**Kick-off: six-axis collaborative arm with wrist camera and screwdriver**

Our assembly customers want to automate small screwing jobs at benches where people keep working alongside. We will build them a six-axis arm that carries a camera and an inline screwdriver. Plan for 600 a year, running two shifts.

**Arm**
- Payload 5 kg at the tool flange, camera and screwdriver included; reach 850 mm from the base axis, with the screwdriver upright and its tip down at bench level.
- Every joint reaches 180°/s. Base and wrist joints turn at least 300° each way; the elbow folds at least 140° each way from straight.
- Repeatability ±0.1 mm.
- At most 22 kg complete, so that two people can move it.
- 0 to 50 °C, IP54.
- With the power cut, it stops and holds any pose.
- An operator can guide it by hand to teach it. Contact with people must satisfy ISO/TS 15066.
- No cables or hoses outside the arm.

**Interfaces**
- Bench: four M8 bolts and two 8 mm dowels, all on a 132 mm circle.
- Tool flange: ISO 9409-1-50-4-M6, so that customers can fit other tools. These need an eight-pin M8 outlet at the wrist, 24 V and 0.5 A.
- The existing control box stands in its own cabinet. It supplies 48 V and a serial bus through one lead at the foot, and contains the emergency stop. Average draw about 200 W.

**Screwdriving**
- Picks steel M3 cross-recess screws, heads up to 5.6 mm across, from a presenter and drives them at 250 rpm or more to 0.5 N m.
- Reaches screws in pockets 13 mm wide and 60 mm deep.
- The camera finds the hole with its own light.
- An operator changes the bit by hand.

Processes, materials and suppliers are open.

## Design

**What full reach asks of the shoulder**

With the tool upright, the worst case is the arm stretched level. The tool axis then lies 425 + 392.3 + 94.7 = 912 mm from the shoulder axis, so the payload alone asks 5 × 9.81 × 0.912 = 45 N m. With the arm's own weight I estimate 107 N m at the shoulder and 9.4 N m at the wrist. I count the 5 kg on top of camera and screwdriver, although the brief includes them.

At 912 mm, one arcminute of backlash moves the tool 0.27 mm. Ordinary planetary gears are therefore out, and I choose strain wave gears, 100:1. At 180°/s the motors turn at 3,000 rpm.

**Links side by side, so the arm can fold**

With both tubes in one plane, a 140° fold leaves 40° between them. Links of 57 and 37 mm radius then clear each other only about 138 mm from the elbow, yet the tubes must start at about 70 mm. So the forearm runs beside the upper arm, 121.5 mm nearer the base axis, and the elbow folds 165° each way.

**Two sizes of joint**

Three large joints serve base, shoulder and elbow, and three small ones the wrist. Large ones throughout would halve the variety, but gear and output bearing alone weigh 0.51 kg more each. At the wrist axes that adds 0.51 × 9.81 × (0.817 + 0.817 + 0.912) = 13 N m at the shoulder, which passes the 108 N m mean load that its gear allows.

| | Large | Small |
|---|---|---|
| Load at full reach, estimated | 107 N m | 9.4 N m |
| Gear, rated at 2,000 rpm / mean load allowed | 67 / 108 N m | 7.8 / 11 N m |
| Motor, lasting current × constant × 100, before gear losses | 11.3 × 0.12 × 100 = 136 N m | 1.5 × 0.11 × 100 = 16.5 N m |
| Peak at the link | 150 N m | 28 N m |

The large motor lifts the load only if the gear passes on 79% of its torque. Crossed roller bearings carry the links: a tilting moment of 150 N m loads the large one with 2 × 150 / 0.0742 = 4.0 kN, against a rating of 24.3 kN.

Eight M5 screws clamp each large output. Four dowels, reamed through hub, flexspline and shaft together, carry torque peaks without slip.

**Holding still without power**

A friction brake on the motor shaft would need a coil that works against its full clamping force. Instead a sprung pin drops between the four spokes of a star wheel, and its solenoid needs only 1 W to stay open. The wheel sits in a slip clutch, so that a stop at speed doesn't break the gear. The large clutch slips at 175 N × 0.35 × 2 faces × 15.9 mm × 100 = 195 N m at the link. Friction between 0.25 and 0.45 makes that 140 to 250 N m: above the load, and below the 284 N m that the gear bears for a moment.

The price is sag. A motor may turn 90° before a spoke meets the pin, which is 0.9° at the link. With a hand under the bit that is too much, so before release a spring-applied friction brake on each motor shaft must replace pin and star wheel after all: it grips at any angle. Its torque, its length and its coil's heat have to be worked out, and so has its weight, for the shoulder has only 1 N m to spare.

**Everything through the middle**

Drives in the control box would send phase, encoder and brake wires for each motor through the joints. With a drive board in each joint, only 48 V and one data pair pass along the arm, through hollow shafts. Rubber grips and ties hold the wires on both sides of each joint, so that the twist stays in a known free length. Two absolute code discs, on motor and output, tell each board where its link stands.

On large joints, three gap pads and an aluminium block lead the bridge's heat into the motor's rear plate.

**Shells, caps and seams**

The housings are sand-cast A356 with 4 mm barrel walls (small 3.5 mm), then machined; 1,800 a year of each size is a modest run for a die. The caps are moulded ABS. Their seam is slanted because the side branch reaches 57 mm up the large barrel: a level seam would have to stay above it all round and bury the board. The slanted one drops on the free side and exposes board and brake.

Links meet in a spigot and socket with radial countersunk screws, twelve M4 or eight M3, and a clocking pin. A rubber band covers the screws. At turning seams it also presses a PTFE slide ring against the next housing. A foam gasket seals each cap.

The tubes are drawn 6061. The forearm's, 74.4 mm outside and 64 mm inside, bends about 0.01 mm under 5 kg, so the gears decide the stiffness. The elbow bend is cast, since it turns a corner and narrows at once. The gear case's bearing seat and rim are turned in one chucking, and the gear is clocked true to the motor shaft, within 0.02 mm, as its screws are tightened.

**A screwdriver without a hose**

Vacuum would hold any screw but needs a hose through six joints. The screws are steel, so a magnet behind the bit holds them. Spindle, plunger and sleeve are non-magnetic, which leaves the bit as the magnet's path.

The bought gear motor gives 0.6 N m at 300 rpm. The bit floats 6 mm on a spring of 11 to 31 N, which forgives small errors in height. An 11 mm sleeve centres the screw head and slides back 8 mm. Sprung pins in the tool's adapter meet flat pads in the flange as the tool is bolted on.

The camera hangs beside the collar on a dowelled bracket. Its cover has separate posts, so that a knock passes the camera by. The cover isn't tight, and splashes would reach a bare camera module. So the camera is bought sealed to IP54, silicone fills the grommet round its leads, and a 4 mm hole in the cover's floor lets water out.

**Building and servicing it**

Each joint is built as a cartridge, put into its housing and run in before it joins the arm. Base and shoulder joints are joined first and take the foot; the arm then grows outward from there. At each seam the pin finds its slot, then screws and band follow. The joints' wire grips and caps come last. For service a cap snaps off with a blade, and power and data unplug under it. To change a bit, the operator unscrews the finder and pushes the sleeve back, which frees 16 mm of bit.

**Check against the brief**

The model still has pins and star wheels instead of the friction brakes, and its screwdriver still lacks seals.

- **Reach 850 mm:** met; 895 mm with the bit upright on the bench.
- **Payload 5 kg, two shifts:** to be tested. The estimate of 107 N m is within 1% of the large gear's mean load, and the motor has no more margin. With the tool pointing outward, a load centred well beyond the flange asks more of shoulder and wrist. Tilted halfway, even the flange lies 949 mm out, and 5 kg there ask 1.8 N m more of each, past both gears' mean loads. Before release the mean load of real cycles, the gears' efficiency and their life must be worked out: at 107 N m the large one lasts a quarter as long as at 67.
- **180°/s:** to be tested under load; the windings give 38 and 35 V at that speed, under the 48 V supply.
- **Travel:** met; base and wrists 360° each way, elbow 165°. Software must keep camera and screwdriver off the arm, which they can touch in some poses.
- **Repeatability:** to be tested.
- **Mass 22 kg:** to be checked with the friction brakes; 19.7 kg on the estimate, with pins and star wheels.
- **0 to 50 °C:** to be tested; cold grease costs torque where little is spare, and the current that the motors bear in closed housings at 50 °C has to be worked out.
- **IP54:** missed for the screwdriver. Before release it must be sealed at the joints of its housing, round the contacts in its adapter and at the sleeve, which slides while the spindle turns in it; the seals' places and their drag on the sleeve have to be worked out. The arm is designed for IP54 up to the collar, and the camera is bought to it; to be tested.
- **Stop and hold:** holding missed, stopping to be tested. The lowest slip torque exceeds the load, but even an upright tool can sink about 23 mm as the pins engage.
- **Hand guiding:** a button on the collar is provided; feel to be tested.
- **ISO/TS 15066:** to be tested. Contact is judged from motor current, as the arm's joints have no torque sensors. At full reach, 180°/s moves the tool at 2.9 m/s, with a bare screw point in front; the speeds and forces allowed near people, and a guard for the point, must be settled before release.
- **No outside cables or hoses:** met.
- **Bench and flange patterns:** met; four 8.5 mm holes and two 8 mm dowel holes on 132 mm, four M6 on 50 mm round a 31.5 mm recess.
- **Tool outlet:** met, at least 0.6 A at 24 V.
- **Control box interface:** met, one socket in the foot. The 200 W average is to be tested.
- **Screwdriving:** torque and speed met by the motor's rating, 0.6 N m at 300 rpm against 0.5 at 250, which leaves 0.1 N m for the seals' drag. Pockets met: 11 mm wide, 74 mm deep with the sleeve pushed back. Picking and hole finding to be tested.
- **Bit change by hand:** met.
- **600 a year:** the processes suit it; not costed.

The weakest spot besides the shoulder is the wrist wiring. A full turn twists it by up to 3,940° a metre, and the wire bears 3,950°. It needs a life test first. If it fails, the wrists' travel must end at the 300° that the brief asks, which brings the twist down to about 3,280°.

design.py (build123d, millimetres) builds the pieces and their assembly, and ends with product, the parts list, where each made piece names the folder of its shop programs. Its other words: bodies: what moves as one, the first standing still; joins: how the copies of a body hold; joints: a tree, each at 0 in the pose drawn; stops: copies that meet at the end of a range; couples: gears, screws, belts and cables; springs: their two ends; order: each copy with the way it comes from, and how far; show: about six seconds of the product at work; stands: false if it is held, hung or bolted down; mounted: what a wall, door or bench holds; yearly: how many are made in a year; spec: the ratings, loads, sizes and flows of such a product; drives: what moves each axis; tools: tool points with their payload; unit: two parts of one bought reducer or screw; harnesses: wires and cables with their ends, holds and runs, cut to length; tolerances: datums, sizes and fits that matter, by piece. Part 1 of 4:

FILE: design.py
"""Six-axis collaborative arm, 5 kg and 850 mm, with wrist camera and inline screwdriver."""

import math
from collections import namedtuple
from functools import cache

from build123d import *


# ---------------------------------------------------------------- links and pose
SHOULDER_HEIGHT = 89.2
UPPER_ARM = 425
FOREARM = 392.3
WRIST_OFFSET = 109.2  # J5 beside J1
UPPER_ARM_RISE = 34  # degrees above level
FOREARM_RISE = 6
ELBOW_LIMIT = 165  # each way from straight; the joint turns on, but the arm folds onto itself

# ---------------------------------------------------------------- fits
EDGE = 0.3  # lead-in on every turned edge
SLIP = 0.02  # a side, off a spigot
PRESS = 0.01  # a side, on a pressed shaft
DOWEL_FIT = 0.005  # a side, on dowel pins (m6)
BALL_FIT = 0.003  # a side, on the journals of ball bearings (k5)
BALL_BOND = 0.01  # a side, for the retaining compound round a located outer ring
ROLLER_FIT = 0.005  # a side, off the seat of a crossed roller bearing (g6)
BOND = 0.025  # a side, for adhesive
SEAM_GAP = 1  # between two links
PITCH = {2: 0.4, 2.5: 0.45, 3: 0.5, 4: 0.7, 5: 0.8, 6: 1, 8: 1, 9: 0.5, 12: 1}  # M8, M9 and M12 are the fine threads of the sockets and the bit sleeve
CLEARANCE = {2: 2.4, 2.5: 2.9, 3: 3.4, 4: 4.5, 5: 5.5, 6: 6.6}
CAP_HEAD = {2: (3.8, 1.5), 2.5: (4.5, 2), 3: (5.5, 2.5), 4: (7, 3), 5: (8.5, 4), 6: (10, 5)}  # ISO 4762: head, key

# ---------------------------------------------------------------- common to both sizes of joint
BAND_WALL, BAND_STRETCH, BAND_PROUD = 1, 0.01, 0.5  # the band is moulded that share too small, and so much wider than its recess; it lies flush in its link's colour
KEY_PIN, KEY_PROUD, KEY_DEPTH, KEY_PLAY = (3, 8), 2.2, 3.5, 0.05  # the pin that clocks a seam, under the band
SLIDE_RING = 0.8
CAP_LAP = 3.6  # the rim over the housing
CAP_RIM = 6
RIM_PROUD = 1.3
GASKET, GASKET_GAP = 1.5, 1  # foam, free and fitted
CATCH_WIDTH, CATCH_DEPTH, LIP_SKIM = 2, 1.4, 0.4  # groove in the housing, and how far the milled lip above it lies inside the skin
HOOK_WIDTH = 10  # the hook needs a window in the rim, on the side of the branch
PRY_NOTCH = (8, 1.2)  # for a blade, opposite the hook
OUTPUT_DOWEL_ANGLES = (22.5, 112.5, 202.5, 337.5)  # uneven, so that the output goes together one way only
STAR_THICK, STAR_SPOKES, DISC_SPRINGS = 1.5, 4, 3
LINING, PRESSURE_WASHER, SEAT_WALL, SEAT_SLOT = 0.5, 0.8, 1, 3  # slip clutch of the brake
NUT_PITCH, CODE_DISC, CODE_HUB, CODE_TRACK = 0.5, 0.5, (1.2, 1.5), 4.5
ENCODER_GAP = 2.9  # to the board: 2 under the reader chips, 1.1 under the tails of the small sockets and 0.8 under the large ones'
STUD, STANDOFF, BOARD_THICK, BOARD_HOLE = 6, 12, 1.6, 2.7
SOCKET_PITCH, PEG_HOLE, PEG_REACH = 2.5, 1.7, 7.18  # Molex Nano-Fit 105313 and 105314; the reach is from the front row
STANDOFF_ANGLES = (45, 135, 225, 315)
SOLENOID, ARMATURE, SOLENOID_PLAY = (16, 14, 12), (6, 6), 1  # length, width, height; diameter, length; a side, in its pocket
SOLENOID_EAR, EAR_THICK, PIN_GUIDE, PIN_AXIS, PIN_D, PIN_STROKE = (3.5, 10.5), 2, 1.6, 3, 3, 3
SOLENOID_SUNK, ARMATURE_END = SOLENOID[2] / 2 - PIN_AXIS + 0.3, 2 + PIN_STROKE + ARMATURE[1]
PLATE_SHOULDER, SEAL_WEB, SEAL_SHOULDER = 1, 0.8, 0.8  # in the motor case
CARRIER_SKIRT, CARRIER_WALL, CARRIER_GAP, CARRIER_RELIEF = 3, 1.5, 1.5, 1  # of the inner seal
HEAT_BLOCK, HEAT_BLOCK_Y, HEAT_SCREW_SUNK = (37, 8, 9.5), 26.2, 4.5  # under the large boards' bridge
BRIDGE_PITCH, GAP_PAD = 13, (10, 8, 3)  # from one half bridge to the next, and the pad of each, free
BUS_BORE = 1.7  # in the wire grips


class Seam:
    """Sizes of the socket and spigot between two links."""

    def __init__(self, **sizes):
        vars(self).update(sizes)
        self.band_r = self.branch_r - BAND_WALL
        self.spigot_r = self.socket_r - self.slip


class Joint(Seam):
    """Sizes of a joint module. z runs along its axis toward the cap, x along the side branch, from where the two cross."""

    def __init__(self, **sizes):
        super().__init__(**sizes)
        self.lip_r = self.r - LIP_SKIM
        self.next_face = -self.nose - SEAM_GAP
        self.flange_back = -self.nose + EDGE
        self.roller_top = self.roller_z + self.roller[2]
        self.spline_z = self.cup_z + self.cup_length
        self.spline_top = self.spline_z + self.spline_width
        self.case_r = self.spline_r + self.case_wall
        self.plate_r = self.spline_r + PLATE_SHOULDER
        self.seal_z = self.spline_top + 0.5
        self.front_z = self.seal_z + self.seal[2] + SEAL_WEB
        self.rear_top = self.rear_z + self.ball[2]
        self.carrier_top = self.spline_z - CARRIER_GAP
        self.shaft_end = self.carrier_top - self.inner_seal[2] - 1
        self.nut_top = self.cup_z + self.boss + self.nut
        self.star_z = self.plate_top + PIN_AXIS - STAR_THICK / 2
        self.washer_z = self.star_z - LINING - PRESSURE_WASHER
        self.slot_z = self.washer_z - 0.3
        self.spring_z = self.washer_z - DISC_SPRINGS * self.disc_spring[2]
        self.hub_z = self.star_z + STAR_THICK + LINING
        self.shaft_r = self.ball[0] / 2
        self.seat_r = self.shaft_r + SEAT_WALL
        self.cam_r = self.shaft_r - 0.5
        self.star_r = self.hub_r + PIN_STROKE
        self.solenoid_r = self.star_r + 2
        self.board_z = self.plate_top + STANDOFF
        self.encoder_top = self.board_z - ENCODER_GAP
        self.code_z = self.encoder_top - CODE_HUB[0]
        self.code_seat_r = self.tube_r - 0.3
        self.disc_r = self.code_r + 1 + CODE_TRACK
        self.tube_top = self.encoder_top + CODE_HUB[1]
        self.shaft_top = self.code_z - 0.5
        self.thread_z = self.hub_z - 2 * NUT_PITCH
        self.lead_r = (self.gap_r + self.spline_r) / 2 - 1


LARGE = Joint(
    name="Large", rated=67, peak=150, r=58, nose=62, branch_r=57.2, branch=73, blend=4,
    seam=41, slant=19.5, top=66, tilt=18, crown=14, cap_wall=2.5, bead=0.65,
    bore_r=54, ledge_z=-38, ledge=9, way_r=50.5,  # inside of the casting
    socket_r=52.5, socket=10.5, slip=0.045, rim_r=43.5, seam_screw=(4, 12), seam_n=12,  # seam to the next link
    roller=(60, 90, 13), rollers=(74.2, 4.9), roller_z=-53.5, clamp=3.5, clamp_r=50, clamp_screw=(4, 25), clamp_n=12,  # output bearing
    web_z=-69, output_r=15, output_screw=(5, 45), output_n=8, nut=8.5, dowel=(4, 30), dowel_r=17,  # output
    cup_z=-37.5, cup_length=21.8, cup_r=31.6, boss_r=20, boss=5.3, boss_bore_r=10,  # size 25 strain wave set
    spline_r=42.5, spline_width=10, spline_pitch_r=37.5, spline_screw=(4, 20), spline_n=12, web=3.5, case_wall=3.5,
    ball=(25, 37, 7), ball_split=28.8, rear_z=24.5, seal=(25, 32, 4), inner_seal=(22, 28, 4), cam_press=0.022,  # motor shaft
    wave_spring=(36.6, 32, 0.4), wave_free=3.2, wave_fitted=1.5, preload=80,  # behind its rear bearing
    stack_z=10, stack=13, winding=5.5, stator_rim=2.2, gap_r=31.5, rotor_bore_r=25.5,  # motor
    tube_r=9.5, tube_bore_r=8, shaft_bore_r=10,  # cable tube
    hub_r=18, disc_spring=(0.55, 1.2, 0.67), brake_force=175, code_r=14.5, code_press=0.015,  # brake (each spring's thickness, free and fitted height) and encoders
    grip_r=7, power_at=(0.5, -1), bus_at=(-2.5, 2.5), power_bore=2.3, tie_angle=8, tie_z=26,  # wire grip and tie mounts
    plate_z=29.2, plate_top=35.7, lead_hole=10, standoff_r=36, board_r=41, notch_r=34)
SMALL = Joint(
    name="Small", rated=7.8, peak=28, r=37.5, nose=46, branch_r=37.2, branch=47.7, blend=2.5,
    seam=22, slant=28, top=54, tilt=5, crown=12, cap_wall=2.1, bead=0.5,
    bore_r=34, ledge_z=-27.5, ledge=7.5, way_r=32,  # inside of the casting
    socket_r=33.5, socket=7.6, slip=SLIP, rim_r=28, seam_screw=(3, 8), seam_n=8,  # seam to the next link
    roller=(30, 55, 10), rollers=(42.1, 3.8), roller_z=-39.5, clamp=2.5, clamp_r=31, clamp_screw=(3, 20), clamp_n=8,  # output bearing
    web_z=-50, output_r=8.5, output_screw=(3, 30), output_n=8, nut=5, dowel=(2, 20), dowel_r=9.7,  # output
    cup_z=-27.5, cup_length=18.5, cup_r=17.7, boss_r=11.5, boss=3, boss_bore_r=5.5,  # size 14 strain wave set
    spline_r=25, spline_width=6, spline_pitch_r=22, spline_screw=(3, 14), spline_n=6, web=3.5, case_wall=3,
    ball=(15, 24, 5), ball_split=17.9, rear_z=20.4, seal=(15, 21, 3), inner_seal=(13, 19, 3), cam_press=0.014,  # motor shaft
    wave_spring=(23.7, 20.5, 0.3), wave_free=2.2, wave_fitted=1.2, preload=35,  # behind its rear bearing
    stack_z=9.5, stack=8, winding=4, stator_rim=1.2, gap_r=17.5, rotor_bore_r=13,  # motor
    tube_r=5, tube_bore_r=4, shaft_bore_r=5.5,  # cable tube
    hub_r=12, disc_spring=(0.32, 0.72, 0.42), brake_force=42, code_r=10.5, code_press=PRESS,  # brake and encoders
    grip_r=4, power_at=(0.8, -1.1), bus_at=(0.3, 1.7), power_bore=2, tie_angle=12, tie_z=19.5,  # wire grip and tie mounts
    plate_z=22, plate_top=28.5, lead_hole=7, standoff_r=22, board_r=32.5, notch_r=24)
# The root of the forearm carries the elbow's torque, so it has the screws of a large seam, and is bonded as well.
ROOT = Seam(name="Forearm", branch_r=SMALL.branch_r, socket_r=32.5, socket=14, slip=BOND, rim_r=26.5, seam_screw=(4, 10), seam_n=12)

# ---------------------------------------------------------------- foot, tubes, elbow
FOOT_R, FOOT_RIM, FOOT_ROOM_R = 74.5, 18, 51
FOOT_BOLT_R, FOOT_BOLT_D, FOOT_BOLT_ANGLE = 66, 8.5, 0
FOOT_SEAT, FOOT_NOTCH = 13, 44
FOOT_CORNER, SEAT_EDGE_ARC = 0.5, 30  # break of the notches' corners, and the degrees over which a seat's edge is broken
FOOT_DOWEL_D, FOOT_DOWEL_DEPTH = 8, 8
INLET_ANGLE, INLET_Z = 45, 9.5  # arm cable socket
UPPER_TUBE_R, TUBE_COLLAR = 49.5, 9
UPPER_SEAT_R, UPPER_BORE_R = 49, 44
FOREARM_BORE_R, FOREARM_SPIGOT = 32, 20
TIE_MOUNT, TIE_BRIDGE, TIE_SLOT = (10, 12.5, 4), 5.6, (1.4, 3.2)
TIE_TAB, TIE_TAB_REACH, TIE_SCREW = (6, 2), 6, (3, 5)  # of the screwed mounts
ELBOW_REACH = 67  # J3 to the end of the forearm tube
ELBOW_WALL = 4.5
ELBOW_SECTIONS = ((0, 57.2), (22.5, 52), (45, 45), (67.5, 39.5), (90, 37.2))  # angle of the bend, radius

# ---------------------------------------------------------------- collar; z from the crossing of J5 and J6
COLLAR_BOTTOM, FLANGE_Z = -82, -92  # the flange's spigot stands free between the two
# Tool flange to ISO 9409-1-50-4-M6
FLANGE_R, FLANGE_RECESS_R, FLANGE_RECESS, FLANGE_BOLT_R, FLANGE_THREAD, FLANGE_DOWEL = 31.5, 15.75, 6.2, 25, 9, 6
FLANGE_BACK, FLANGE_PILOT_R, FLANGE_SCREW_R, TOOL_WAY_R = -76, 35, 27.7, 11.5
FLANGE_O_RING, CONTACT_R, CONTACT_LENGTH, CONTACT_RIM, ADAPTER_SPIGOT = (66, 1.5), 6, 6, 1, 5
CONTACT_KEY, CONTACT_KEY_R, FLANGE_PIN_R = 2.5, 8, 29  # the lug that clocks each contact block, and the pin that clocks the flange
COLLAR_ROOM_R, COLLAR_LEDGE_R, COLLAR_LEDGE_Z = 25, 19.5, -57
TOOL_BOARD_R, TOOL_BOARD_SCREW_R, TOOL_BOARD_ANGLES = 24.6, 21.7, (135, 315)
BUTTON_ANGLE, BUTTON_Z, BUTTON_D, BUTTON_LENGTH = -115, -65, 13, 8
SOCKET_ANGLE, SOCKET_Z = 60, -64.5  # eight-pin M8 tool socket

# ---------------------------------------------------------------- camera pod
POD_X, POD_R, POD_WALL = -63.5, 25, 2
POD_TOP, POD_SEAM, POD_BOTTOM, POD_CROWN = -45, -91, -152, 20
STRAP_WIDTH, STRAP_DEPTH, PLUG_R = 19, 0.4, 4.5
WING_TOP, WING_BOTTOM, WING_BLEND = -54.5, -85, 8
WING_SPREAD, SHUT_OFF = 38, 5  # degrees: of the fairing's heel to each side, and the lean of the edges along which the mould's halves shut
POD_FOOT = (-83, -47, 17)  # outer end, inner end and half width of the underside
POD_RIDGE, POD_ROUND = 11, 3  # half width; outside radius of the shell's corners, which are one wall less inside
WINDOW_R, WINDOW_THICK, LIGHT_R, LIGHT_LENGTH, LIGHT_SUNK = 5.5, 1, 7.5, 5.5, 0.5
BRACKET_TOP, BRACKET_PLATE, BRACKET_BOTTOM, BRACKET_BACK, BRACKET_HALF, BRACKET_PAD_R = -57, 5, -72, -45, 10, 16
BRACKET_SCREW_Y, BRACKET_SCREW_Z, CAMERA_WAY = 5.8, -66.5, 5
CAMERA_GROMMET, POD_LAP = (CAMERA_WAY, 2.4, 16), 2
BRACKET_DOWEL_Z, DOME_BOSS_X, CAMERA_BODY, LENS_R = -60, 10, (15, 31, 13), 6
CAMERA_ANGLE, CAMERA_POST_R, UPPER_POST, SHELL_POST_R, SHELL_POST, LOWER_POST = 45, 12.2, 50, 11, 60, 28
POD_DRAIN = 4  # hole in the shell's floor, under one of the upper camera posts

# ---------------------------------------------------------------- screwdriver
RING_R = 31
RING_TOP, RING_BOTTOM = -101, -108.5  # the lower of the two yellow discs
NECK_R = 26.3
BODY_R, BODY_TOP, BODY_BOTTOM = 30, -131, -196.5
RIB_ANGLE, RIB_WIDTH, RIB_REACH, RIB_BOTTOM = -8, 17, 37, -192
SIDE_SCREW_ANGLE, SIDE_SCREW_Z, SIDE_SCREW_SUNK = -76, (-146, -182.5), 0.6
NOSE_R, NOSE_BOTTOM = 20, -204
SLEEVE_R, TIP_Z = 5.5, -286
RING_BORE_R, NECK_BORE_R, NECK_FLANGE, NECK_BOTTOM, NECK_SCREW_R = 13, 21.5, 4, -160, 18
DRIVE_R, DRIVE_LENGTH, DRIVE_Z, DRIVE_BOSS_R, DRIVE_SCREW_R, DRIVE_SHAFT = 18, 50, -164, 9, 14, (8, 12)
NOSE_TOP, NOSE_SCREW_R, NOSE_PILOT_R = -168, 22, 18
SPINDLE_BALL, SPINDLE_BALL_SPLIT, SPINDLE_BALL_Z, SPINDLE_R, SPINDLE_END = (10, 19, 5), 12.9, -172.5, 4.5, -246
NOSE_BALL, NOSE_BALL_SPLIT, NOSE_BALL_Z = (10, 22, 6), 13.8, -184
SLEEVE_SEAT, SLEEVE_FLANGE, SLEEVE_TRAVEL, SLEEVE_PLAY = -200.5, 1.5, 8, 0.05
SLEEVE_END, FINDER_THREAD, FINDER_BORE = -275.5, (9, 5), 6.1  # the finder takes the 5.6 head of an M3 screw to ISO 7045
SPRING_R, SPRING_WIRE, SPRING_FREE = 10.6, 0.9, 22
BIT_AF, BIT_PLAY, BIT_LENGTH, BIT_HEX, BIT_SOCKET, MAGNET = 6.3, 0.15, 50, 26, 12, (6, 3)  # hexagon shank and socket 6.3 to ISO 1173
BIT_FLOAT, PLUNGER, PLUNGER_PIN, PLUNGER_SLOT = 6, 12, (2, 8), 2.5
BIT_SPRING_R, BIT_SPRING_WIRE, BIT_SPRING_FREE, BIT_SPRING_FITTED = 2.9, 0.8, 21.5, 18  # 11 N at rest, 31 N at the end of the float


def cos(degrees):
    return math.cos(math.radians(degrees))


def sin(degrees):
    return math.sin(math.radians(degrees))


def frame(origin, x_dir, z_dir):
    return Plane(origin, x_dir=x_dir, z_dir=z_dir).location


X, Y, Z = Vector(1, 0, 0), Vector(0, 1, 0), Vector(0, 0, 1)
UP, DOWN = (Align.CENTER, Align.CENTER, Align.MIN), (Align.CENTER, Align.CENTER, Align.MAX)
LARGE_STEP, SMALL_STEP = LARGE.branch - LARGE.next_face, SMALL.branch - SMALL.next_face
ELBOW_RISE = LARGE_STEP + SMALL_STEP - WRIST_OFFSET + LARGE.next_face
UPPER_TUBE = UPPER_ARM - 2 * LARGE.branch  # between the housings
FOREARM_TUBE = FOREARM - ELBOW_REACH - SMALL.branch
SPRING_FITTED = NOSE_BALL_Z - SLEEVE_SEAT - SLEEVE_FLANGE
UPPER_WAY = Vector(-cos(UPPER_ARM_RISE), 0, sin(UPPER_ARM_RISE))
FORE_WAY = Vector(-cos(FOREARM_RISE), 0, sin(FOREARM_RISE))

J1 = frame(Z * SHOULDER_HEIGHT, -Y, Z)
J2 = frame(J1.position - Y * LARGE_STEP, UPPER_WAY, -Y)
J3 = frame(J2.position + UPPER_WAY * UPPER_ARM, -UPPER_WAY, -Y)
ELBOW = frame(J3.position - Y * LARGE.next_face, FORE_WAY, Y)
J4 = frame(ELBOW.position + Y * ELBOW_RISE + FORE_WAY * FOREARM, -FORE_WAY, Y)
J5 = frame(J4.position - Y * SMALL_STEP, Y, X)
J6 = frame(J5.position - X * SMALL_STEP, X, Z)
PLACES = {LARGE: (J1, J2, J3), SMALL: (J4, J5, J6)}
ELBOW_MOUTH = frame((ELBOW_REACH, 0, ELBOW_RISE), -Z, X)


# ================================================================ features that many pieces share
# Each place lies at a hole's mouth, with z out of the metal. thread: tapped length; sink: countersink; counter: (diameter, depth); point: the drill's cone
Holes = namedtuple("Holes", "places d depth thread sink counter reamed point", defaults=(0, 0, None, False, 0))


def bolt_circle(r, count, z, facing=1, start=0, x=0):
    return [Pos(x, 0) * Rot(Z=start + 360 * k / count) * Pos(r, 0, z) * Rot(X=90 - 90 * facing) for k in range(count)]


def radial(r, count, z, start=None):
    start = 180 / count if start is None else start
    return [Rot(Z=start + 360 * k / count) * Pos(r, 0, z) * Rot(Y=90) for k in range(count)]


def within(frames, places):
    return [outer * place for outer in frames for place in places]


def broken(points, edge=EDGE):
    """An anticlockwise (r, z) outline with a lead-in on each square outside corner; a third number gives that corner's own."""
    out = []
    for before, corner, after in zip(points[-1:] + points, points, points[1:] + points[:1]):
        here = Vector(corner[:2])
        back, on = Vector(before[:2]) - here, Vector(after[:2]) - here
        size = min(corner[2] if len(corner) > 2 else edge, 0.4 * back.length, 0.4 * on.length)
        if corner[0] > 0 and size > 0.05 and on.normalized().cross(back.normalized()).Z > 0.99:
            out += [here + back.normalized() * size, here + on.normalized() * size]
        else:
            out.append(here)
    return [(round(p.X, 4), round(p.Y, 4)) for p in out]


def half_section(outline):
    return Face(Wire.make_polygon([(r, 0, z) for r, z in outline]))


def ring_outline(inner, outer, low, high, edge=EDGE):
    return broken([(inner, low), (outer, low), (outer, high), (inner, high)], edge)


def drill(*patterns):
    """Cuts hole patterns into the part that is being built."""
    for holes in patterns:
        r = holes.d / 2
        wall = [(r, -holes.depth)]
        if 0 < holes.thread < holes.depth:
            core = r - PITCH[holes.d] / 2
            wall = [(core, -holes.depth), (core, -holes.thread), (r, -holes.thread)]
        if holes.sink:
            wall += [(r, r - holes.sink / 2), (holes.sink / 2 + 0.95, 0.95)]
        if holes.counter:
            wall += [(r, -holes.counter[1]), (holes.counter[0] / 2, -holes.counter[1])]
        cutter = Solid.revolve(half_section([(0, -holes.depth - holes.point), *wall, (wall[-1][0], 1), (0, 1)]), 360, Axis.Z)
        add([place * cutter for place in holes.places], mode=Mode.SUBTRACT)


def turned(outline, *patterns):
    with BuildPart() as piece:
        revolve(half_section(outline), Axis.Z)
        drill(*patterns)
    return piece.part


def slanted(z, angle):
    """The plane through z on the axis that rises toward the branch."""
    return Plane((0, 0, z), x_dir=(cos(angle), 0, sin(angle)), z_dir=(-sin(angle), 0, cos(angle)))


def over_seam(j, x, up=0.0):
    return j.seam + x * sin(j.slant) / cos(j.slant) + up


def slanted_disc(r, z, angle):
    """The cut of an upright cylinder by that plane."""
    return slanted(z, angle) * Face(Wire([Edge.make_ellipse(r / cos(angle), r)]))


# ================================================================ the seam between two links: z = 0 at the socket's mouth, the socket below
def mouth(j):
    return frame((j.branch, 0, 0), -Z, X)


def seam_screws(j):
    return radial(j.band_r - 0.25, j.seam_n, -j.socket / 2)


def socket_holes(j, *frames):
    d = j.seam_screw[0]
    return Holes(within(frames, radial(j.band_r, j.seam_n, -j.socket / 2)), CLEARANCE[d], j.band_r - j.socket_r + 0.5, sink=2.24 * d + 0.5)


def spigot_holes(j, *frames):
    depth = j.socket_r - j.rim_r + 0.5
    return Holes(within(frames, radial(j.socket_r, j.seam_n, -j.socket / 2)), j.seam_screw[0], depth, depth)


def key_place(r):
    return radial(r, 1, -KEY_DEPTH, 0)[0]


def key_holes(j, *frames):
    return Holes(within(frames, [key_place(j.socket_r)]), KEY_PIN[0] - PRESS, KEY_PIN[1] - KEY_PROUD + 1, reamed=True, point=0.3 * KEY_PIN[0])


def key_slot_wall():
    """Seen from outside, with x into the socket; it flares at the mouth."""
    half, mouth_x, end = (KEY_PIN[0] + KEY_PLAY) / 2, -KEY_DEPTH, 0.5
    flare, throat, root = ([Vector(x, side * y) for side in (-1, 1)] for x, y in ((mouth_x - 1.5, half + 2), (mouth_x + 0.5, half), (end, half)))
    return Wire([Edge.make_line(flare[0], throat[0]), Edge.make_line(throat[0], root[0]), Edge.make_three_point_arc(root[0], (end + half, 0), root[1]),
                 Edge.make_line(root[1], throat[1]), Edge.make_line(throat[1], flare[1])])


def cut_key_slot(j, at):
    slot = Solid.extrude(Face(key_slot_wall().close()), Z * (j.branch_r - j.socket_r + 1))
    add(at * key_place(j.socket_r - 0.5) * slot, mode=Mode.SUBTRACT)


def cut_socket(j, at, depth):
    """The bore for the spigot, the slot for its pin and the recess for the band."""
    bore = [(0, -depth), (j.socket_r, -depth), (j.socket_r, 1), (0, 1)]
    recess = ring_outline(j.band_r, j.branch_r + 1, -j.socket, 1, edge=0)
    add([at * Solid.revolve(half_section(outline), 360, Axis.Z) for outline in (bore, recess)], mode=Mode.SUBTRACT)
    cut_key_slot(j, at)


def band_bore_r(j):
    return round(j.band_r * (1 - BAND_STRETCH), 2)


@cache
def make_seam_band(j, recess=None):
    # Stretched into its recess, it bears on the shoulder and presses the slide ring on the next housing; it is drawn at its free size
    return turned(ring_outline(band_bore_r(j), j.branch_r, -(recess or j.socket), BAND_PROUD, edge=0))


def slide_ring_outline(j):
    return ring_outline(j.socket_r + 0.1, j.branch_r, -j.nose - SLIDE_RING, -j.nose, edge=0)


def make_slide_ring(j):
    return turned(slide_ring_outline(j))


# ================================================================ housing and cap
def housing_skin(j, stock=0):
    with BuildPart() as skin:
        with BuildSketch(Plane((0, 0, -j.nose - stock), x_dir=-X)):
            Circle(j.r)
        extrude(amount=3 * j.nose)
        with BuildSketch(Plane((0, 0, 0), x_dir=-Z, z_dir=X)):
            Circle(j.branch_r)
        extrude(amount=j.branch + stock)
        fillet([e for e in skin.edges() if e.geom_type not in (GeomType.CIRCLE, GeomType.LINE)], j.blend)
        split(bisect_by=slanted(j.seam + CAP_LAP, j.slant).offset(stock), keep=Keep.BOTTOM)
    return skin.part


def housing_room(j, beyond=0):
    """The cored hollow round the motor and in the branch."""
    floor, partition = j.ledge_z + j.ledge, j.r + 0.5
    with BuildPart() as barrel:
        with BuildSketch(Plane((0, 0, floor), x_dir=-X)):
            Circle(j.bore_r)
        extrude(amount=3 * j.r)
        fillet(barrel.edges().sort_by(Axis.Z)[0], 2)
    with BuildPart() as room:
        with BuildSketch(Plane((0, 0, 0), x_dir=-Z, z_dir=X)):
            Circle(j.way_r)
        extrude(amount=j.branch + beyond)
        with Locations((0, 0, floor)):
            Box(2 * partition, 2 * j.r, j.r, align=DOWN, mode=Mode.SUBTRACT)
        add(barrel.part)
    return room.part


def catch_root(j):
    """The floor of the groove that the cap snaps into; it is cut square to the seam."""
    plane = slanted(j.seam, j.slant)
    return Pos(plane.x_dir * CATCH_WIDTH * sin(j.slant) / cos(j.slant) / 2) * slanted_disc(j.r - CATCH_DEPTH, j.seam, j.slant)


def clamp_circle(j, z):
    return bolt_circle(j.clamp_r, j.clamp_n, z, -1, 180 / j.clamp_n)


def ledge_holes(j):
    return Holes(clamp_circle(j, j.ledge_z), j.clamp_screw[0], j.ledge, j.ledge)


def make_housing(j):
    with BuildPart() as housing:
        add(housing_skin(j))
        add(housing_room(j), mode=Mode.SUBTRACT)
        with Locations((0, 0, j.ledge_z)):  # seat of the drive cartridge
            Cylinder(j.bore_r, j.nose, align=DOWN, mode=Mode.SUBTRACT)
            Cylinder(j.case_r + 0.5, j.ledge, align=UP, mode=Mode.SUBTRACT)
        cut_socket(j, mouth(j), j.socket)
        extrude(slanted_disc(j.r + 3, j.seam, j.slant) - catch_root(j), CATCH_WIDTH, dir=slanted(j.seam, j.slant).z_dir, mode=Mode.SUBTRACT)
        extrude(slanted_disc(j.r + 3, j.seam + 1, j.slant) - slanted_disc(j.lip_r, j.seam + 1, j.slant), CAP_LAP, dir=Z, mode=Mode.SUBTRACT)
        drill(ledge_holes(j), socket_holes(j, mouth(j)))
    return housing.part


def cap_dome(j, wall=0.0):
    with BuildPart() as dome:
        with Locations(Rot(Z=180)):
            Cone(j.r + 0.2 - wall, j.r - 1.3 - wall, 100, align=UP)
        split(bisect_by=slanted(j.top, j.tilt).offset(-wall), keep=Keep.BOTTOM)
        fillet(dome.faces().filter_by(GeomType.PLANE).sort_by(Axis.Z)[-1].edges(), j.crown - wall)
        split(bisect_by=slanted(j.seam + CAP_LAP, j.slant), keep=Keep.TOP)
    return dome.part


def cap_skin(j):
    with BuildPart() as skin:
        loft([slanted_disc(j.r + RIM_PROUD + 0.1, j.seam, j.slant), slanted_disc(j.r + RIM_PROUD - 0.1, j.seam + CAP_RIM, j.slant)], ruled=True)
        add(cap_dome(j))
    return skin.part


def cap_mouth(j, *bead):
    """The room inside the rim, through (beyond the lip, above the seam)."""
    with BuildPart() as room:
        loft([slanted_disc(j.lip_r + out, j.seam + up, j.slant) for out, up in (*bead, (0.15, CAP_LAP + GASKET_GAP / cos(j.slant)))], ruled=True)
    return room.part


def hook_tip(j):
    tip = j.lip_r - j.bead
    return tip, over_seam(j, tip, CATCH_WIDTH / cos(j.slant) - 0.05)


def hook_window(j):
    tip, top = hook_tip(j)
    height = over_seam(j, j.lip_r + 0.25, CAP_LAP + GASKET_GAP / cos(j.slant)) - top
    return Solid.make_box(30, HOOK_WIDTH, height, Plane((tip, -HOOK_WIDTH / 2, top)))


def cap_room(j):
    """The cap is hooked under the lip at its high side, and snaps home by the ramped bead round its low half."""
    ledge, (tip, top) = CATCH_WIDTH / cos(j.slant), hook_tip(j)
    heel, root = j.lip_r + 0.35, j.lip_r + 0.6
    with BuildPart() as room:
        add(cap_mouth(j, (0.3, 0)))
        split(bisect_by=Plane.YZ, keep=Keep.TOP)
        add(cap_mouth(j, (0.3, 0), (-j.bead, ledge - 0.6), (0.15, ledge + 0.1)).split(Plane.YZ, Keep.BOTTOM))
        add(cap_dome(j, j.cap_wall))
        notch = slanted(j.seam, j.slant) * Pos(-j.r / cos(j.slant), 0)
        loft([notch * Face.make_rect(8, PRY_NOTCH[0] + 0.4), Pos(0, 0, PRY_NOTCH[1]) * (notch * Face.make_rect(7.6, PRY_NOTCH[0]))], ruled=True)
        extrude(half_section([(tip, top), (tip, top - 0.4), (heel, over_seam(j, heel)), (root, top)]), HOOK_WIDTH / 2, both=True, mode=Mode.SUBTRACT)
    return room.part


@cache
def make_cap(j):
    with BuildPart() as cap:
        add(cap_skin(j))
        add([cap_room(j), hook_window(j)], mode=Mode.SUBTRACT)
    return cap.part


def gasket_radii(j):
    return j.lip_r - 0.2, j.bore_r - 0.3


def make_gasket(j):
    outer, inner = gasket_radii(j)
    with BuildPart() as gasket:
        with BuildSketch():
            Ellipse(outer / cos(j.slant) - 0.4, outer)
            Ellipse(inner / cos(j.slant), inner, mode=Mode.SUBTRACT)
        extrude(amount=GASKET)
    return gasket.part


# ================================================================ drive cartridge: fixed side
def spline_circle(j, z):
    return bolt_circle(j.spline_pitch_r, j.spline_n, z, -1)


def spline_pilot(j):
    """Each case reaches so far over the circular spline that the O-ring between them is squeezed by a fifth."""
    return j.spline_width / 2 - 0.8


def gear_case_outline(j):
    seat, rim, heads, top = j.roller[1] / 2, j.bore_r - j.slip, j.spline_pitch_r + CAP_HEAD[j.spline_screw[0]][0] / 2 + 0.5, j.spline_z + spline_pilot(j)
    return broken([(seat, j.roller_z + 0.2), (rim, j.roller_z + 0.2), (rim, j.ledge_z), (j.case_r, j.ledge_z), (j.case_r, top), (j.spline_r, top, 0.1),
                   (j.spline_r, j.spline_z), (j.cup_r + 1, j.spline_z), (j.cup_r + 1, j.spline_z - j.web), (heads, j.spline_z - j.web), (heads, j.roller_top), (seat, j.roller_top)])


def gear_case_holes(j):
    return [Holes(clamp_circle(j, j.roller_z), CLEARANCE[j.clamp_screw[0]], j.ledge_z - j.roller_z),
            Holes(spline_circle(j, j.spline_z - j.web), CLEARANCE[j.spline_screw[0]], j.web)]


def make_gear_case(j):
    return turned(gear_case_outline(j), *gear_case_holes(j))


def clamp_ring_outline(j):
    return ring_outline(j.roller[1] / 2 - 3.5, j.bore_r - 0.1, j.roller_z - j.clamp, j.roller_z)


def clamp_ring_holes(j):
    return [Holes(clamp_circle(j, j.roller_z - j.clamp), CLEARANCE[j.clamp_screw[0]], j.clamp)]


def make_clamp_ring(j):
    return turned(clamp_ring_outline(j), *clamp_ring_holes(j))


def motor_floor(j):
    return j.stack_z - j.winding - 0.6


def plate_screws(j, r):
    return radial(r, 3, (j.plate_z + j.plate_top) / 2, 0)


def case_tie_screws(j):
    """In the mouth of the branch, between stator and rear plate."""
    return [radial(j.case_r, 1, j.tie_z, side * j.tie_angle)[0] for side in (-1, 1)]


def solenoid_place(j):
    return Rot(Z=180) * Pos(j.solenoid_r, 0, j.plate_top)


def solenoid_pocket_wall(j):
    """On the pocket's floor; it is open to the rim."""
    half, rim = SOLENOID[1] / 2 + SOLENOID_PLAY, j.case_r + 4 - j.solenoid_r
    with BuildLine() as wall:
        FilletPolyline((rim, half), (-SOLENOID_PLAY, half), (-SOLENOID_PLAY, -half), (rim, -half), radius=2.6)
    return solenoid_place(j) * Pos(0, 0, -SOLENOID_SUNK) * wall.wire()


def solenoid_pocket(j):
    return Solid.extrude(Face(solenoid_pocket_wall(j).close()), Z * SOLENOID_SUNK)


def solenoid_overhangs(j):
    return j.solenoid_r + SOLENOID[0] > j.plate_r


def motor_case_outline(j):
    low, bore, shoulder, seat, seal = j.spline_top - spline_pilot(j), j.spline_r + BOND, j.spline_r - j.stator_rim, j.ball[1] / 2 + BALL_BOND, j.seal[1] / 2
    return broken([(j.spline_r, low, 0.1), (j.case_r, low), (j.case_r, j.plate_top), (j.plate_r, j.plate_top), (j.plate_r, j.plate_z), (bore, j.plate_z, 0.15), (bore, j.stack_z),
                   (shoulder, j.stack_z), (shoulder, motor_floor(j)), (seat, motor_floor(j)), (seat, j.front_z), (seal - SEAL_SHOULDER, j.front_z, 0.1),
                   (seal - SEAL_SHOULDER, j.front_z - SEAL_WEB, 0.1), (seal, j.front_z - SEAL_WEB), (seal, j.seal_z), (j.cup_r + 1, j.seal_z), (j.cup_r + 1, j.spline_top),
                   (j.spline_r, j.spline_top)])


def motor_case_holes(j):
    floor, wall = motor_floor(j) - j.spline_top, j.case_wall + 0.5
    return [Holes(spline_circle(j, j.spline_top), j.spline_screw[0], floor, floor),
            Holes(plate_screws(j, j.case_r), CLEARANCE[2.5], wall - PLATE_SHOULDER, sink=6), Holes(case_tie_screws(j), TIE_SCREW[0], wall, wall)]


def make_motor_case(j):
    pocket = solenoid_pocket(j)
    with BuildPart() as case:
        revolve(half_section(motor_case_outline(j)), Axis.Z)
        if solenoid_overhangs(j):
            add(pocket, mode=Mode.SUBTRACT)
        drill(*motor_case_holes(j))
    return case.part


def solenoid_ears(z):
    return [Pos(SOLENOID_EAR[0], side * SOLENOID_EAR[1], z) for side in (1, -1)]


def standoffs(j, z):
    return [Rot(Z=a) * Pos(j.standoff_r, 0, z) for a in STANDOFF_ANGLES]


def heat_screws(z):
    return [Pos(side * BRIDGE_PITCH / 2, HEAT_BLOCK_Y, z) for side in (1, -1)]


def rear_plate_outline(j):
    """It seats on the motor case's shoulder. The rear bearing slides in it under a wave spring, and the brake's springs turn in its well."""
    seat, floor, well = j.ball[1] / 2, j.rear_top + j.wave_fitted, round(j.spring_z - 0.6, 1)
    return broken([(seat, j.rear_z), (seat + 3, j.rear_z), (seat + 3, j.plate_z), (j.plate_r, j.plate_z, 0.2), (j.plate_r, j.plate_top),
                   (j.hub_r + 1, j.plate_top), (j.hub_r + 1, well), (seat - 1.5, well, 0.1), (seat - 1.5, floor, 0.1), (seat, floor)])


def rear_plate_holes(j):
    thick = j.plate_top - j.plate_z
    tapped = [*standoffs(j, j.plate_top), *within([solenoid_place(j)], solenoid_ears(0)), *(heat_screws(j.plate_top) if j is LARGE else [])]
    return [Holes(tapped, 2.5, thick, thick), Holes([Pos(0, j.lead_r, j.plate_top)], j.lead_hole, thick), Holes(plate_screws(j, j.plate_r), 2.5, 8.5, 7)]


def lead_grommet(j):
    return j.lead_hole, j.lead_hole - 1.4, j.plate_top - j.plate_z


def make_rear_plate(j):
    pocket = solenoid_pocket(j)
    with BuildPart() as plate:
        revolve(half_section(rear_plate_outline(j)), Axis.Z)
        add(pocket, mode=Mode.SUBTRACT)
        drill(*rear_plate_holes(j))
    return plate.part


def make_wave_spring(j):
    """Three waves, drawn at their fitted height."""
    outer, inner, thick = j.wave_spring
    rise = (j.wave_fitted - thick) / 2
    rims = [Edge.make_spline([(d / 2 * cos(a), d / 2 * sin(a), rise + rise * cos(3 * a)) for a in range(0, 360, 10)], periodic=True) for d in (inner, outer)]
    with BuildPart() as spring:
        extrude(Face.make_surface_from_curves(*rims), thick, dir=Z)
    return spring.part


def make_circular_spline(j):
    holes = Holes(spline_circle(j, j.spline_z), j.spline_screw[0] + 0.5, j.spline_width)
    return turned(ring_outline(j.cup_r + 0.15, j.spline_r, j.spline_z, j.spline_top), holes)  # 202 teeth


def make_stator(j):
    with BuildPart() as stator:
        revolve(half_section(ring_outline(j.gap_r, j.spline_r, j.stack_z, j.stack_z + j.stack)), Axis.Z)
        with Locations((0, 0, j.stack_z)), PolarLocations(j.gap_r, 18, 10):
            Box(2.4, 1.2, j.stack, align=UP, mode=Mode.SUBTRACT)  # slot mouths
    return stator.part


def make_end_winding(j):
    inner, outer = j.gap_r + 1.3, j.spline_r - j.stator_rim - 0.6
    with BuildPart() as winding:
        revolve(half_section(ring_outline(inner, outer, 0, j.winding, edge=1)), Axis.Z)
        with Locations((0, 0, j.winding)), PolarLocations((inner + outer) / 2, 18, 5):
            Box(outer - inner + 2, 0.8, 1.2 * j.winding, mode=Mode.SUBTRACT)  # between the coils
    return winding.part


def make_shaft_seal(bore, outside, width):
    """Its open side, which faces the grease, lies on z = 0."""
    lip, outer = bore / 2, outside / 2
    return turned([(lip, 0.5), (lip + 0.8, 0.5), (lip + 1.4, width - 1), (outer - 1, width - 1), (outer - 1, 0), (outer, 0), (outer, width), (lip + 0.8, width), (lip, 1)])


def make_roller_outer(j):
    r, width = j.roller[1] / 2, j.roller[2]
    p, h, c = j.rollers[0] / 2 + 0.25, j.rollers[1] * 0.707, width / 2
    split = [(r, 0.48 * width), (r - 0.4, 0.48 * width), (r - 0.4, 0.52 * width), (r, 0.52 * width)]
    return turned(broken([(p, 0), (r, 0, width / 20), *split, (r, width, width / 20), (p, width), (p, c + h), (p + h, c), (p, c - h)], edge=0))


def make_roller_inner(j):
    # The row of crossed rollers is drawn as one ridge on this ring
    r, width = j.roller[0] / 2, j.roller[2]
    p, h, c = j.rollers[0] / 2, j.rollers[1] * 0.707, width / 2
    ridge = [(p - 0.25, c - h), (p, c - h), (p + h, c), (p, c + h), (p - 0.25, c + h)]
    return turned(broken([(r, 0, width / 20), (p - 0.25, 0), *ridge, (p - 0.25, width), (r, width, width / 20)], edge=0))


# ================================================================ drive cartridge: output side
def output_circle(j, z):
    return bolt_circle(j.output_r, j.output_n, z, -1)


def output_dowels(j, z, facing=1):
    """Hub, flexspline and shaft are reamed together, and the four pins are tight in all three, so the face cannot slip.

    Alone they take the gear's highest torque with 4.2 kN each (small 1.4) and shear at 9.8 (2.5). They clock the flange too; it and the seal carrier shut them in."""
    return [bolt_circle(j.dowel_r, 1, z, facing, angle)[0] for angle in OUTPUT_DOWEL_ANGLES]


def output_dowel_z(j):
    return j.cup_z + j.boss + j.nut - 2 - j.dowel[1]


def output_boss(j):
    """From the slide ring's pilot inward: the end of a link that clamps the crossed roller bearing, with the cable way."""
    bore = j.roller[0] / 2
    return [(j.spigot_r, j.flange_back), (bore + 4, j.flange_back), (bore + 4, j.roller_z), (bore - SLIP, j.roller_z), (bore - SLIP, j.roller_z + 3),
            (j.tube_bore_r, j.roller_z + 3), (j.tube_bore_r, j.web_z, 1.2)]


def output_holes(j):
    face = j.roller_z + 3
    return [Holes(output_circle(j, j.web_z), CLEARANCE[j.output_screw[0]], face - j.web_z),
            Holes(output_dowels(j, face), j.dowel[0] + SLIP, face - output_dowel_z(j) + 1.5, reamed=True)]


def output_flange_outline(j):
    end = j.next_face - j.socket
    return broken([*output_boss(j), (j.rim_r, j.web_z), (j.rim_r, end), (j.spigot_r, end, 0.5)])


def output_flange_holes(j):
    depth = j.socket_r - j.rim_r
    return [*output_holes(j), spigot_holes(j, Pos(0, 0, j.next_face))._replace(depth=depth + 3, thread=depth + 1.5), key_holes(j, Pos(0, 0, j.next_face))]


def make_output_flange(j):
    return turned(output_flange_outline(j), *output_flange_holes(j))


def output_hub_outline(j):
    seat, low, pilot = j.roller[0] / 2, j.roller_z + 3.3, j.cup_z - 5
    return broken([(j.tube_bore_r, low), (seat - ROLLER_FIT, low), (seat - ROLLER_FIT, j.roller_top), (seat + 4, j.roller_top), (seat + 4, j.cup_z),
                   (j.boss_bore_r, j.cup_z), (j.boss_bore_r, pilot), (j.tube_bore_r, pilot)])


def output_hub_holes(j):
    thick = j.cup_z - j.roller_z - 3.3
    return [Holes(bolt_circle(j.output_r, j.output_n, j.cup_z), CLEARANCE[j.output_screw[0]], thick), Holes(output_dowels(j, j.cup_z), j.dowel[0], thick, reamed=True)]


def make_output_hub(j):
    return turned(output_hub_outline(j), *output_hub_holes(j))


def output_shaft_outline(j):
    """The cable tube. Its pilot is pressed into the hub and shuts the flexspline in; its flange is the nut of the output screws."""
    low, seat, pilot, code = j.cup_z - 4.5, j.cup_z + j.boss, j.boss_bore_r + 1.5 * PRESS, j.code_seat_r + j.code_press
    return broken([(j.tube_bore_r, low), (pilot, low), (pilot, seat), (j.boss_r, seat), (j.boss_r, j.nut_top), (j.tube_r, j.nut_top),
                   (j.tube_r, j.code_z, 0), (code, j.code_z), (code, j.tube_top, 0.2), (j.tube_bore_r, j.tube_top, 0.2)])


def output_shaft_holes(j):
    seat = j.cup_z + j.boss
    return [Holes(output_circle(j, seat), j.output_screw[0], j.nut, j.nut), Holes(output_dowels(j, seat, -1), j.dowel[0], j.nut, reamed=True)]


def make_output_shaft(j):
    return turned(output_shaft_outline(j), *output_shaft_holes(j))


def seal_carrier_outline(j):
    """Bonded over the cable tube's flange, it holds the inner seal on the motor shaft's nose: the grease stays in the cup, away from brake and encoders."""
    skirt, low, seat, floor = j.boss_r + BOND, j.nut_top - CARRIER_SKIRT, j.inner_seal[1] / 2, j.carrier_top - j.inner_seal[2]
    tips, relief = j.output_r + j.output_screw[0] / 2 + 0.3, j.nut_top + CARRIER_RELIEF  # room for the tips of the output screws; the rim shuts the dowels in
    return broken([(skirt, low), (j.boss_r + CARRIER_WALL, low), (j.boss_r + CARRIER_WALL, j.carrier_top), (seat, j.carrier_top), (seat, floor),
                   (seat - CARRIER_WALL, floor), (seat - CARRIER_WALL, relief), (tips, relief), (tips, j.nut_top, 0.1), (skirt, j.nut_top)])


def make_seal_carrier(j):
    return turned(seal_carrier_outline(j))


def make_cable_sleeve(j):
    return turned(ring_outline(j.tube_bore_r - 0.4, j.tube_bore_r - BOND, j.web_z, j.tube_top, edge=0.15))


def make_flexspline(j):
    r, low, wall = j.cup_r, j.cup_z, 0.6
    outline = broken([(j.boss_bore_r, low), (j.boss_r, low, 0), (j.boss_r, low + 0.5), (r, low + 0.5, 0.5), (r, j.spline_top, 0), (r - wall, j.spline_top, 0),
                      (r - wall, low + 0.5 + wall), (j.boss_r, low + 0.5 + wall), (j.boss_r, low + j.boss), (j.boss_bore_r, low + j.boss)])
    holes = Holes(output_circle(j, low), CLEARANCE[j.output_screw[0]], j.boss), Holes(output_dowels(j, low, -1), j.dowel[0], j.boss, reamed=True)
    return turned(outline, *holes)  # 200 teeth


def make_output_encoder_ring(j):
    """A reflective code disc with a hub, pressed against the tube's shoulder; unscrewing the encoder hub under it pushes it off."""
    bore, neck = j.code_seat_r, j.code_seat_r + 0.6
    return turned([(bore, j.code_z), (j.code_r, j.code_z), (j.code_r, j.encoder_top), (neck, j.encoder_top), (neck, j.tube_top), (bore, j.tube_top)])


# ================================================================ drive cartridge: motor side
def motor_shaft_outline(j):
    """It runs clear of the cable tube; its nose reaches through the wave generator into the inner seal."""
    nose, cam, journal, collar, seat = j.inner_seal[0] / 2, j.cam_r + j.cam_press, j.shaft_r + BALL_FIT, j.ball_split / 2 - 0.1, j.rotor_bore_r - BOND
    front, rotor, rear, tail = j.front_z + j.ball[2], j.stack_z - 2, j.rear_top + 0.8, j.shaft_r - 0.03
    return broken([(j.shaft_bore_r, j.shaft_end, 0.15), (nose, j.shaft_end, 0.4), (nose, j.spline_z), (cam, j.spline_z), (cam, j.spline_top - 0.3), (journal, j.spline_top - 0.3, 0.15),
                   (journal, front), (collar, front), (collar, front + 0.5), (seat + 1, front + 0.5), (seat + 1, rotor), (seat, rotor), (seat, j.rear_z - 1), (collar, j.rear_z - 1),
                   (collar, j.rear_z), (journal, j.rear_z), (journal, rear), (tail, rear + 0.5), (tail, j.shaft_top, 0.4), (j.shaft_bore_r, j.shaft_top)])


def make_motor_shaft(j):
    return turned(motor_shaft_outline(j))


def make_wave_generator(j):
    # The oval cam is drawn round
    outer, top, race = j.cup_r - 0.8, j.spline_top - 0.3, 0.8 * j.cup_r
    with BuildPart() as cam:
        revolve(half_section(ring_outline(j.cam_r, outer, j.spline_z, top, edge=0.15)), Axis.Z)
        revolve(half_section(ring_outline(0.93 * race, 1.07 * race, top - 2, top, edge=0)), Axis.Z, mode=Mode.SUBTRACT)
        with Locations((0, 0, top - 2)), PolarLocations(race, 23):  # balls of the flexible bearing
            Cylinder(0.06 * race, 1.5, align=UP)
    return cam.part


def make_rotor(j):
    outer, low = j.gap_r - 0.6, j.stack_z - 2
    with BuildPart() as rotor:
        revolve(half_section(ring_outline(j.rotor_bore_r, outer, low, low + j.stack + 4)), Axis.Z)
        with Locations((0, 0, low)), PolarLocations(outer, 20, 9):
            Box(4, 0.5, j.stack + 4, align=UP, mode=Mode.SUBTRACT)  # between the magnets
    return rotor.part


def brake_seat_outline(j):
    """The core of the slip clutch: the length of its sleeve sets the disc springs, and the encoder hub is tightened on its end."""
    bore, neck, low, rim = j.shaft_r + 0.05, j.ball_split / 2, j.rear_top, j.seat_r + 1.5
    return broken([(bore, low), (neck, low), (neck, j.spring_z - 1.2), (rim, j.spring_z - 1.2), (rim, j.spring_z), (j.seat_r, j.spring_z),
                   (j.seat_r, j.hub_z), (bore, j.hub_z)], edge=0.15)

def make_brake_seat(j):
    with BuildPart() as seat:
        revolve(half_section(brake_seat_outline(j)), Axis.Z)
        with Locations((0, 0, j.slot_z)):  # for the tabs of the pressure washer
            Box(2 * j.hub_r, SEAT_SLOT, j.hub_r, align=UP, mode=Mode.SUBTRACT)
    return seat.part


def make_disc_spring(j):
    """Three in series are pressed 1.6 (small 0.9): 0.3 of scatter and wear take 8 % (15 %) off their force, and 0.3 the other way doesn't flatten them."""
    inner, (thick, _, fitted) = j.seat_r + 0.1, j.disc_spring
    return turned([(inner, 0), (j.hub_r, fitted - thick), (j.hub_r, fitted), (inner, thick)])


def make_pressure_washer(j):
    with BuildPart() as washer:
        with BuildSketch():
            Circle(j.hub_r)
            Circle(j.seat_r + 0.15, mode=Mode.SUBTRACT)
            with PolarLocations(j.shaft_r + 1.2, 2):
                Rectangle(2, SEAT_SLOT - 0.3)
        extrude(amount=PRESSURE_WASHER)
    return washer.part


def make_lining(j):
    return turned(ring_outline(j.seat_r + 0.1, j.hub_r, 0, LINING, edge=0))


def make_star_wheel(j):
    with BuildPart() as star:
        with BuildSketch() as plan:
            Circle(j.hub_r)
            with PolarLocations(j.hub_r - 0.1, STAR_SPOKES, 180 / STAR_SPOKES):
                RectangleRounded(2 * PIN_STROKE, 3.5, 0.8)
            fillet([v for v in plan.vertices() if abs(math.hypot(v.X, v.Y) - j.hub_r) < 0.01 and abs(v.Y) > 0.01], 0.8)
            Circle(j.seat_r + 0.15, mode=Mode.SUBTRACT)
        extrude(amount=STAR_THICK)
    return star.part


def encoder_hub_outline(j, thread_depth=0.0):
    """A ring nut, tightened on the brake seat with thread lock; its rim carries the motor's code disc round the output's."""
    bore, lead_in, under, seat, pilot = j.shaft_r - thread_depth, 0.1 + thread_depth, j.shaft_top - 0.6, j.encoder_top - CODE_DISC, j.disc_r - CODE_TRACK - SLIP
    return broken([(bore, j.hub_z, lead_in), (j.hub_r, j.hub_z, 0.15), (j.hub_r, under), (j.disc_r, under), (j.disc_r, seat), (pilot, seat), (pilot, j.encoder_top, 0.1),
                   (j.code_r + 0.4, j.encoder_top, 0.1), (j.code_r + 0.4, j.shaft_top), (bore, j.shaft_top, lead_in)])


def encoder_hub_holes(j):
    return [Holes(radial(j.hub_r, 2, (j.hub_z + j.shaft_top) / 2), 1.5, 2)]  # for a pin spanner


def make_encoder_hub(j):
    return turned(encoder_hub_outline(j), *encoder_hub_holes(j))


def make_motor_encoder_ring(j):
    return turned(ring_outline(j.disc_r - CODE_TRACK, j.disc_r, j.encoder_top - CODE_DISC, j.encoder_top, edge=0))


# ================================================================ brake solenoid and drive board
def make_solenoid():
    """Its 96 ohm coil gets the full 48 V for 50 ms and pulls 1.2 N across the open stroke (0.75 at 38 V); a fifth of the voltage, 1 W, then holds it."""
    with BuildPart() as solenoid:
        with Locations((0, 0, PIN_AXIS)):
            Box(*SOLENOID, align=(Align.MIN, Align.CENTER, Align.CENTER))
        with BuildSketch(), Locations((SOLENOID_EAR[0], 0)):
            SlotCenterToCenter(2 * SOLENOID_EAR[1], 5.4, rotation=90)
        extrude(amount=EAR_THICK)
        Box(PIN_GUIDE, 2 * PIN_AXIS + 1, 2 * PIN_AXIS, align=(Align.MAX, Align.CENTER, Align.MIN))  # the steel nose guides the pin right up to the spokes
        drill(Holes(solenoid_ears(EAR_THICK), CLEARANCE[2.5], EAR_THICK), Holes([Pos(-PIN_GUIDE, 0, PIN_AXIS) * Rot(Y=-90)], PIN_D + 0.1, ARMATURE_END + PIN_GUIDE))
        with Locations(Pos(ARMATURE_END, 0, PIN_AXIS) * Rot(Y=-90)):  # room of the armature
            Cylinder(ARMATURE[0] / 2 + 0.1, ARMATURE[1] + PIN_STROKE, align=UP, mode=Mode.SUBTRACT)
    return solenoid.part


def make_brake_pin():
    """Drawn pulled in, as under power. At 3,000 rpm a gap between two spokes passes in 3.6 ms, in which the solenoid's 0.4 N spring throws it 1.5 mm."""
    with BuildPart() as pin:
        with Locations(Pos(ARMATURE_END, 0, PIN_AXIS) * Rot(Y=-90)):
            Cylinder(PIN_D / 2, ARMATURE_END + PIN_GUIDE - 0.1, align=UP)
            Cylinder(ARMATURE[0] / 2, ARMATURE[1], align=UP)
    return pin.part


def heat_block_holes():
    return [Holes(heat_screws(HEAT_BLOCK[2]), CLEARANCE[2.5], HEAT_BLOCK[2], counter=(5, HEAT_SCREW_SUNK))]


def make_heat_block():
    """On thermal paste, it leads the board's 6 W at full load through the gap pads into the rear plate, and so to the housing, at about 2.5 K a watt."""
    with BuildPart() as block:
        with Locations((0, HEAT_BLOCK_Y)):
            Box(*HEAT_BLOCK, align=UP)
        drill(*heat_block_holes())
    return block.part


def make_gap_pad():
    """Drawn as the board squeezes it; the switches sink into it."""
    with BuildPart() as pad:
        Box(*GAP_PAD[:2], STANDOFF - HEAT_BLOCK[2], align=UP)
    return pad.part


def board_notches(j):
    """Angle, width and root radius: for the wires from the branch, the motor's leads and the brake's."""
    return (0, 20, j.notch_r), (90, 12, j.board_r - 6.5), (180, 7, j.solenoid_r + 7)


def pegged_sockets(j):
    """Where the pins of each Nano-Fit socket stand, the way that it looks, its rows and the pins in each; the board has holes for its two pegs."""
    if j is LARGE:
        return {"J1": ((0, -32), 90, 1, 4), "J2": ((20.5, -5.3), 0, 1, 4), "J7": ((19, -22.5), 130, 2, 3)}
    return {"J1": ((0, -26), 90, 1, 4), "J2": ((8.5, -5.3), 0, 1, 4), "J5": ((0, 7.3), 90, 1, 3)}


def make_drive_board(j):
    with BuildPart() as board:
        with BuildSketch():
            Circle(j.board_r)
            Circle(j.grip_r, mode=Mode.SUBTRACT)
            for angle, width, root in board_notches(j):
                with PolarLocations(root + 10, 1, angle):
                    RectangleRounded(20, width, 2, mode=Mode.SUBTRACT)
            with Locations(*standoffs(j, 0)):
                Circle(BOARD_HOLE / 2, mode=Mode.SUBTRACT)
            for at, facing, rows, pins in pegged_sockets(j).values():
                reach = PEG_REACH + (rows - 1) * SOCKET_PITCH / 2
                with Locations(Pos(at) * Rot(Z=facing) * Pos(reach, 0)), GridLocations(0, (pins - 1) * SOCKET_PITCH, 1, 2):
                    Circle(PEG_HOLE / 2, mode=Mode.SUBTRACT)
        extrude(amount=BOARD_THICK)
    return board.part


def make_wire_grip(j):
    """A slit rubber plug in the board's middle hole: it keeps the joint's twist off the plugs, and the wires off the turning tube's end."""
    outer, collar = j.grip_r + 0.2, j.grip_r + 0.7
    with BuildPart() as grip:
        revolve(half_section([(0, -0.8), (j.grip_r - 0.2, -0.8), (outer, 0), (outer, BOARD_THICK), (collar, BOARD_THICK), (collar, BOARD_THICK + 0.6), (0, BOARD_THICK + 0.6)]), Axis.Z)
        for at, d in ((j.power_at, j.power_bore), (j.bus_at, BUS_BORE)):
            with Locations(at):
                Hole(d / 2)
    return grip.part


# ================================================================ foot, upper arm, elbow, forearm
FOOT_Z = -SHOULDER_HEIGHT  # the bench, seen from J1's crossing
FOOT_NECK = LARGE.next_face - FOOT_Z - FOOT_RIM
INLET = radial(FOOT_R - 1, 1, FOOT_Z + INLET_Z, INLET_ANGLE)[0]


def foot_outline():
    j = LARGE
    return broken([*output_boss(j), (FOOT_ROOM_R, j.web_z), (FOOT_ROOM_R, FOOT_Z), (FOOT_R, FOOT_Z), (FOOT_R, FOOT_Z + FOOT_RIM, 0.6),
                   (j.band_r, FOOT_Z + FOOT_RIM), (j.band_r, j.next_face), (j.spigot_r, j.next_face)])


def foot_holes():
    return [*output_holes(LARGE), Holes(bolt_circle(FOOT_BOLT_R, 4, FOOT_Z, -1, FOOT_BOLT_ANGLE), FOOT_BOLT_D, FOOT_RIM),
            Holes(bolt_circle(FOOT_BOLT_R, 2, FOOT_Z, -1, INLET_ANGLE + 90), FOOT_DOWEL_D, FOOT_DOWEL_DEPTH, reamed=True),
            Holes([INLET * Pos(0, 0, 1)], 12, FOOT_R - FOOT_ROOM_R + 1, FOOT_R - FOOT_ROOM_R + 1, counter=(16, 1)),
            Holes([EARTH], 4, LARGE.flange_back - LARGE.web_z, LARGE.flange_back - LARGE.web_z), Holes(FOOT_TIE_SCREWS, TIE_SCREW[0], 5.5, 4)]


EARTH = bolt_circle(40, 1, LARGE.web_z, -1, INLET_ANGLE + 75)[0]
FOOT_TIE_SCREWS = [Rot(Z=INLET_ANGLE + angle) * frame((36, TIE_TAB_REACH, LARGE.web_z), Y, -Z) for angle in (-110, -60)]


def foot_notch():
    """The seat of one bolt; its mouth flares, which breaks the rim's corners."""
    half, flare = FOOT_NOTCH / 2, 5
    lip = math.sqrt(FOOT_R**2 - half**2) - FOOT_CORNER
    with BuildSketch() as notch:
        Polygon((0, -half), (lip, -half), (lip + flare, -half - flare), (lip + flare, half + flare), (lip, half), (0, half), align=None)
        Circle(LARGE.r + 0.2, mode=Mode.SUBTRACT)
        fillet(notch.vertices().group_by(Axis.X)[0], 3.5)
    return notch.sketch
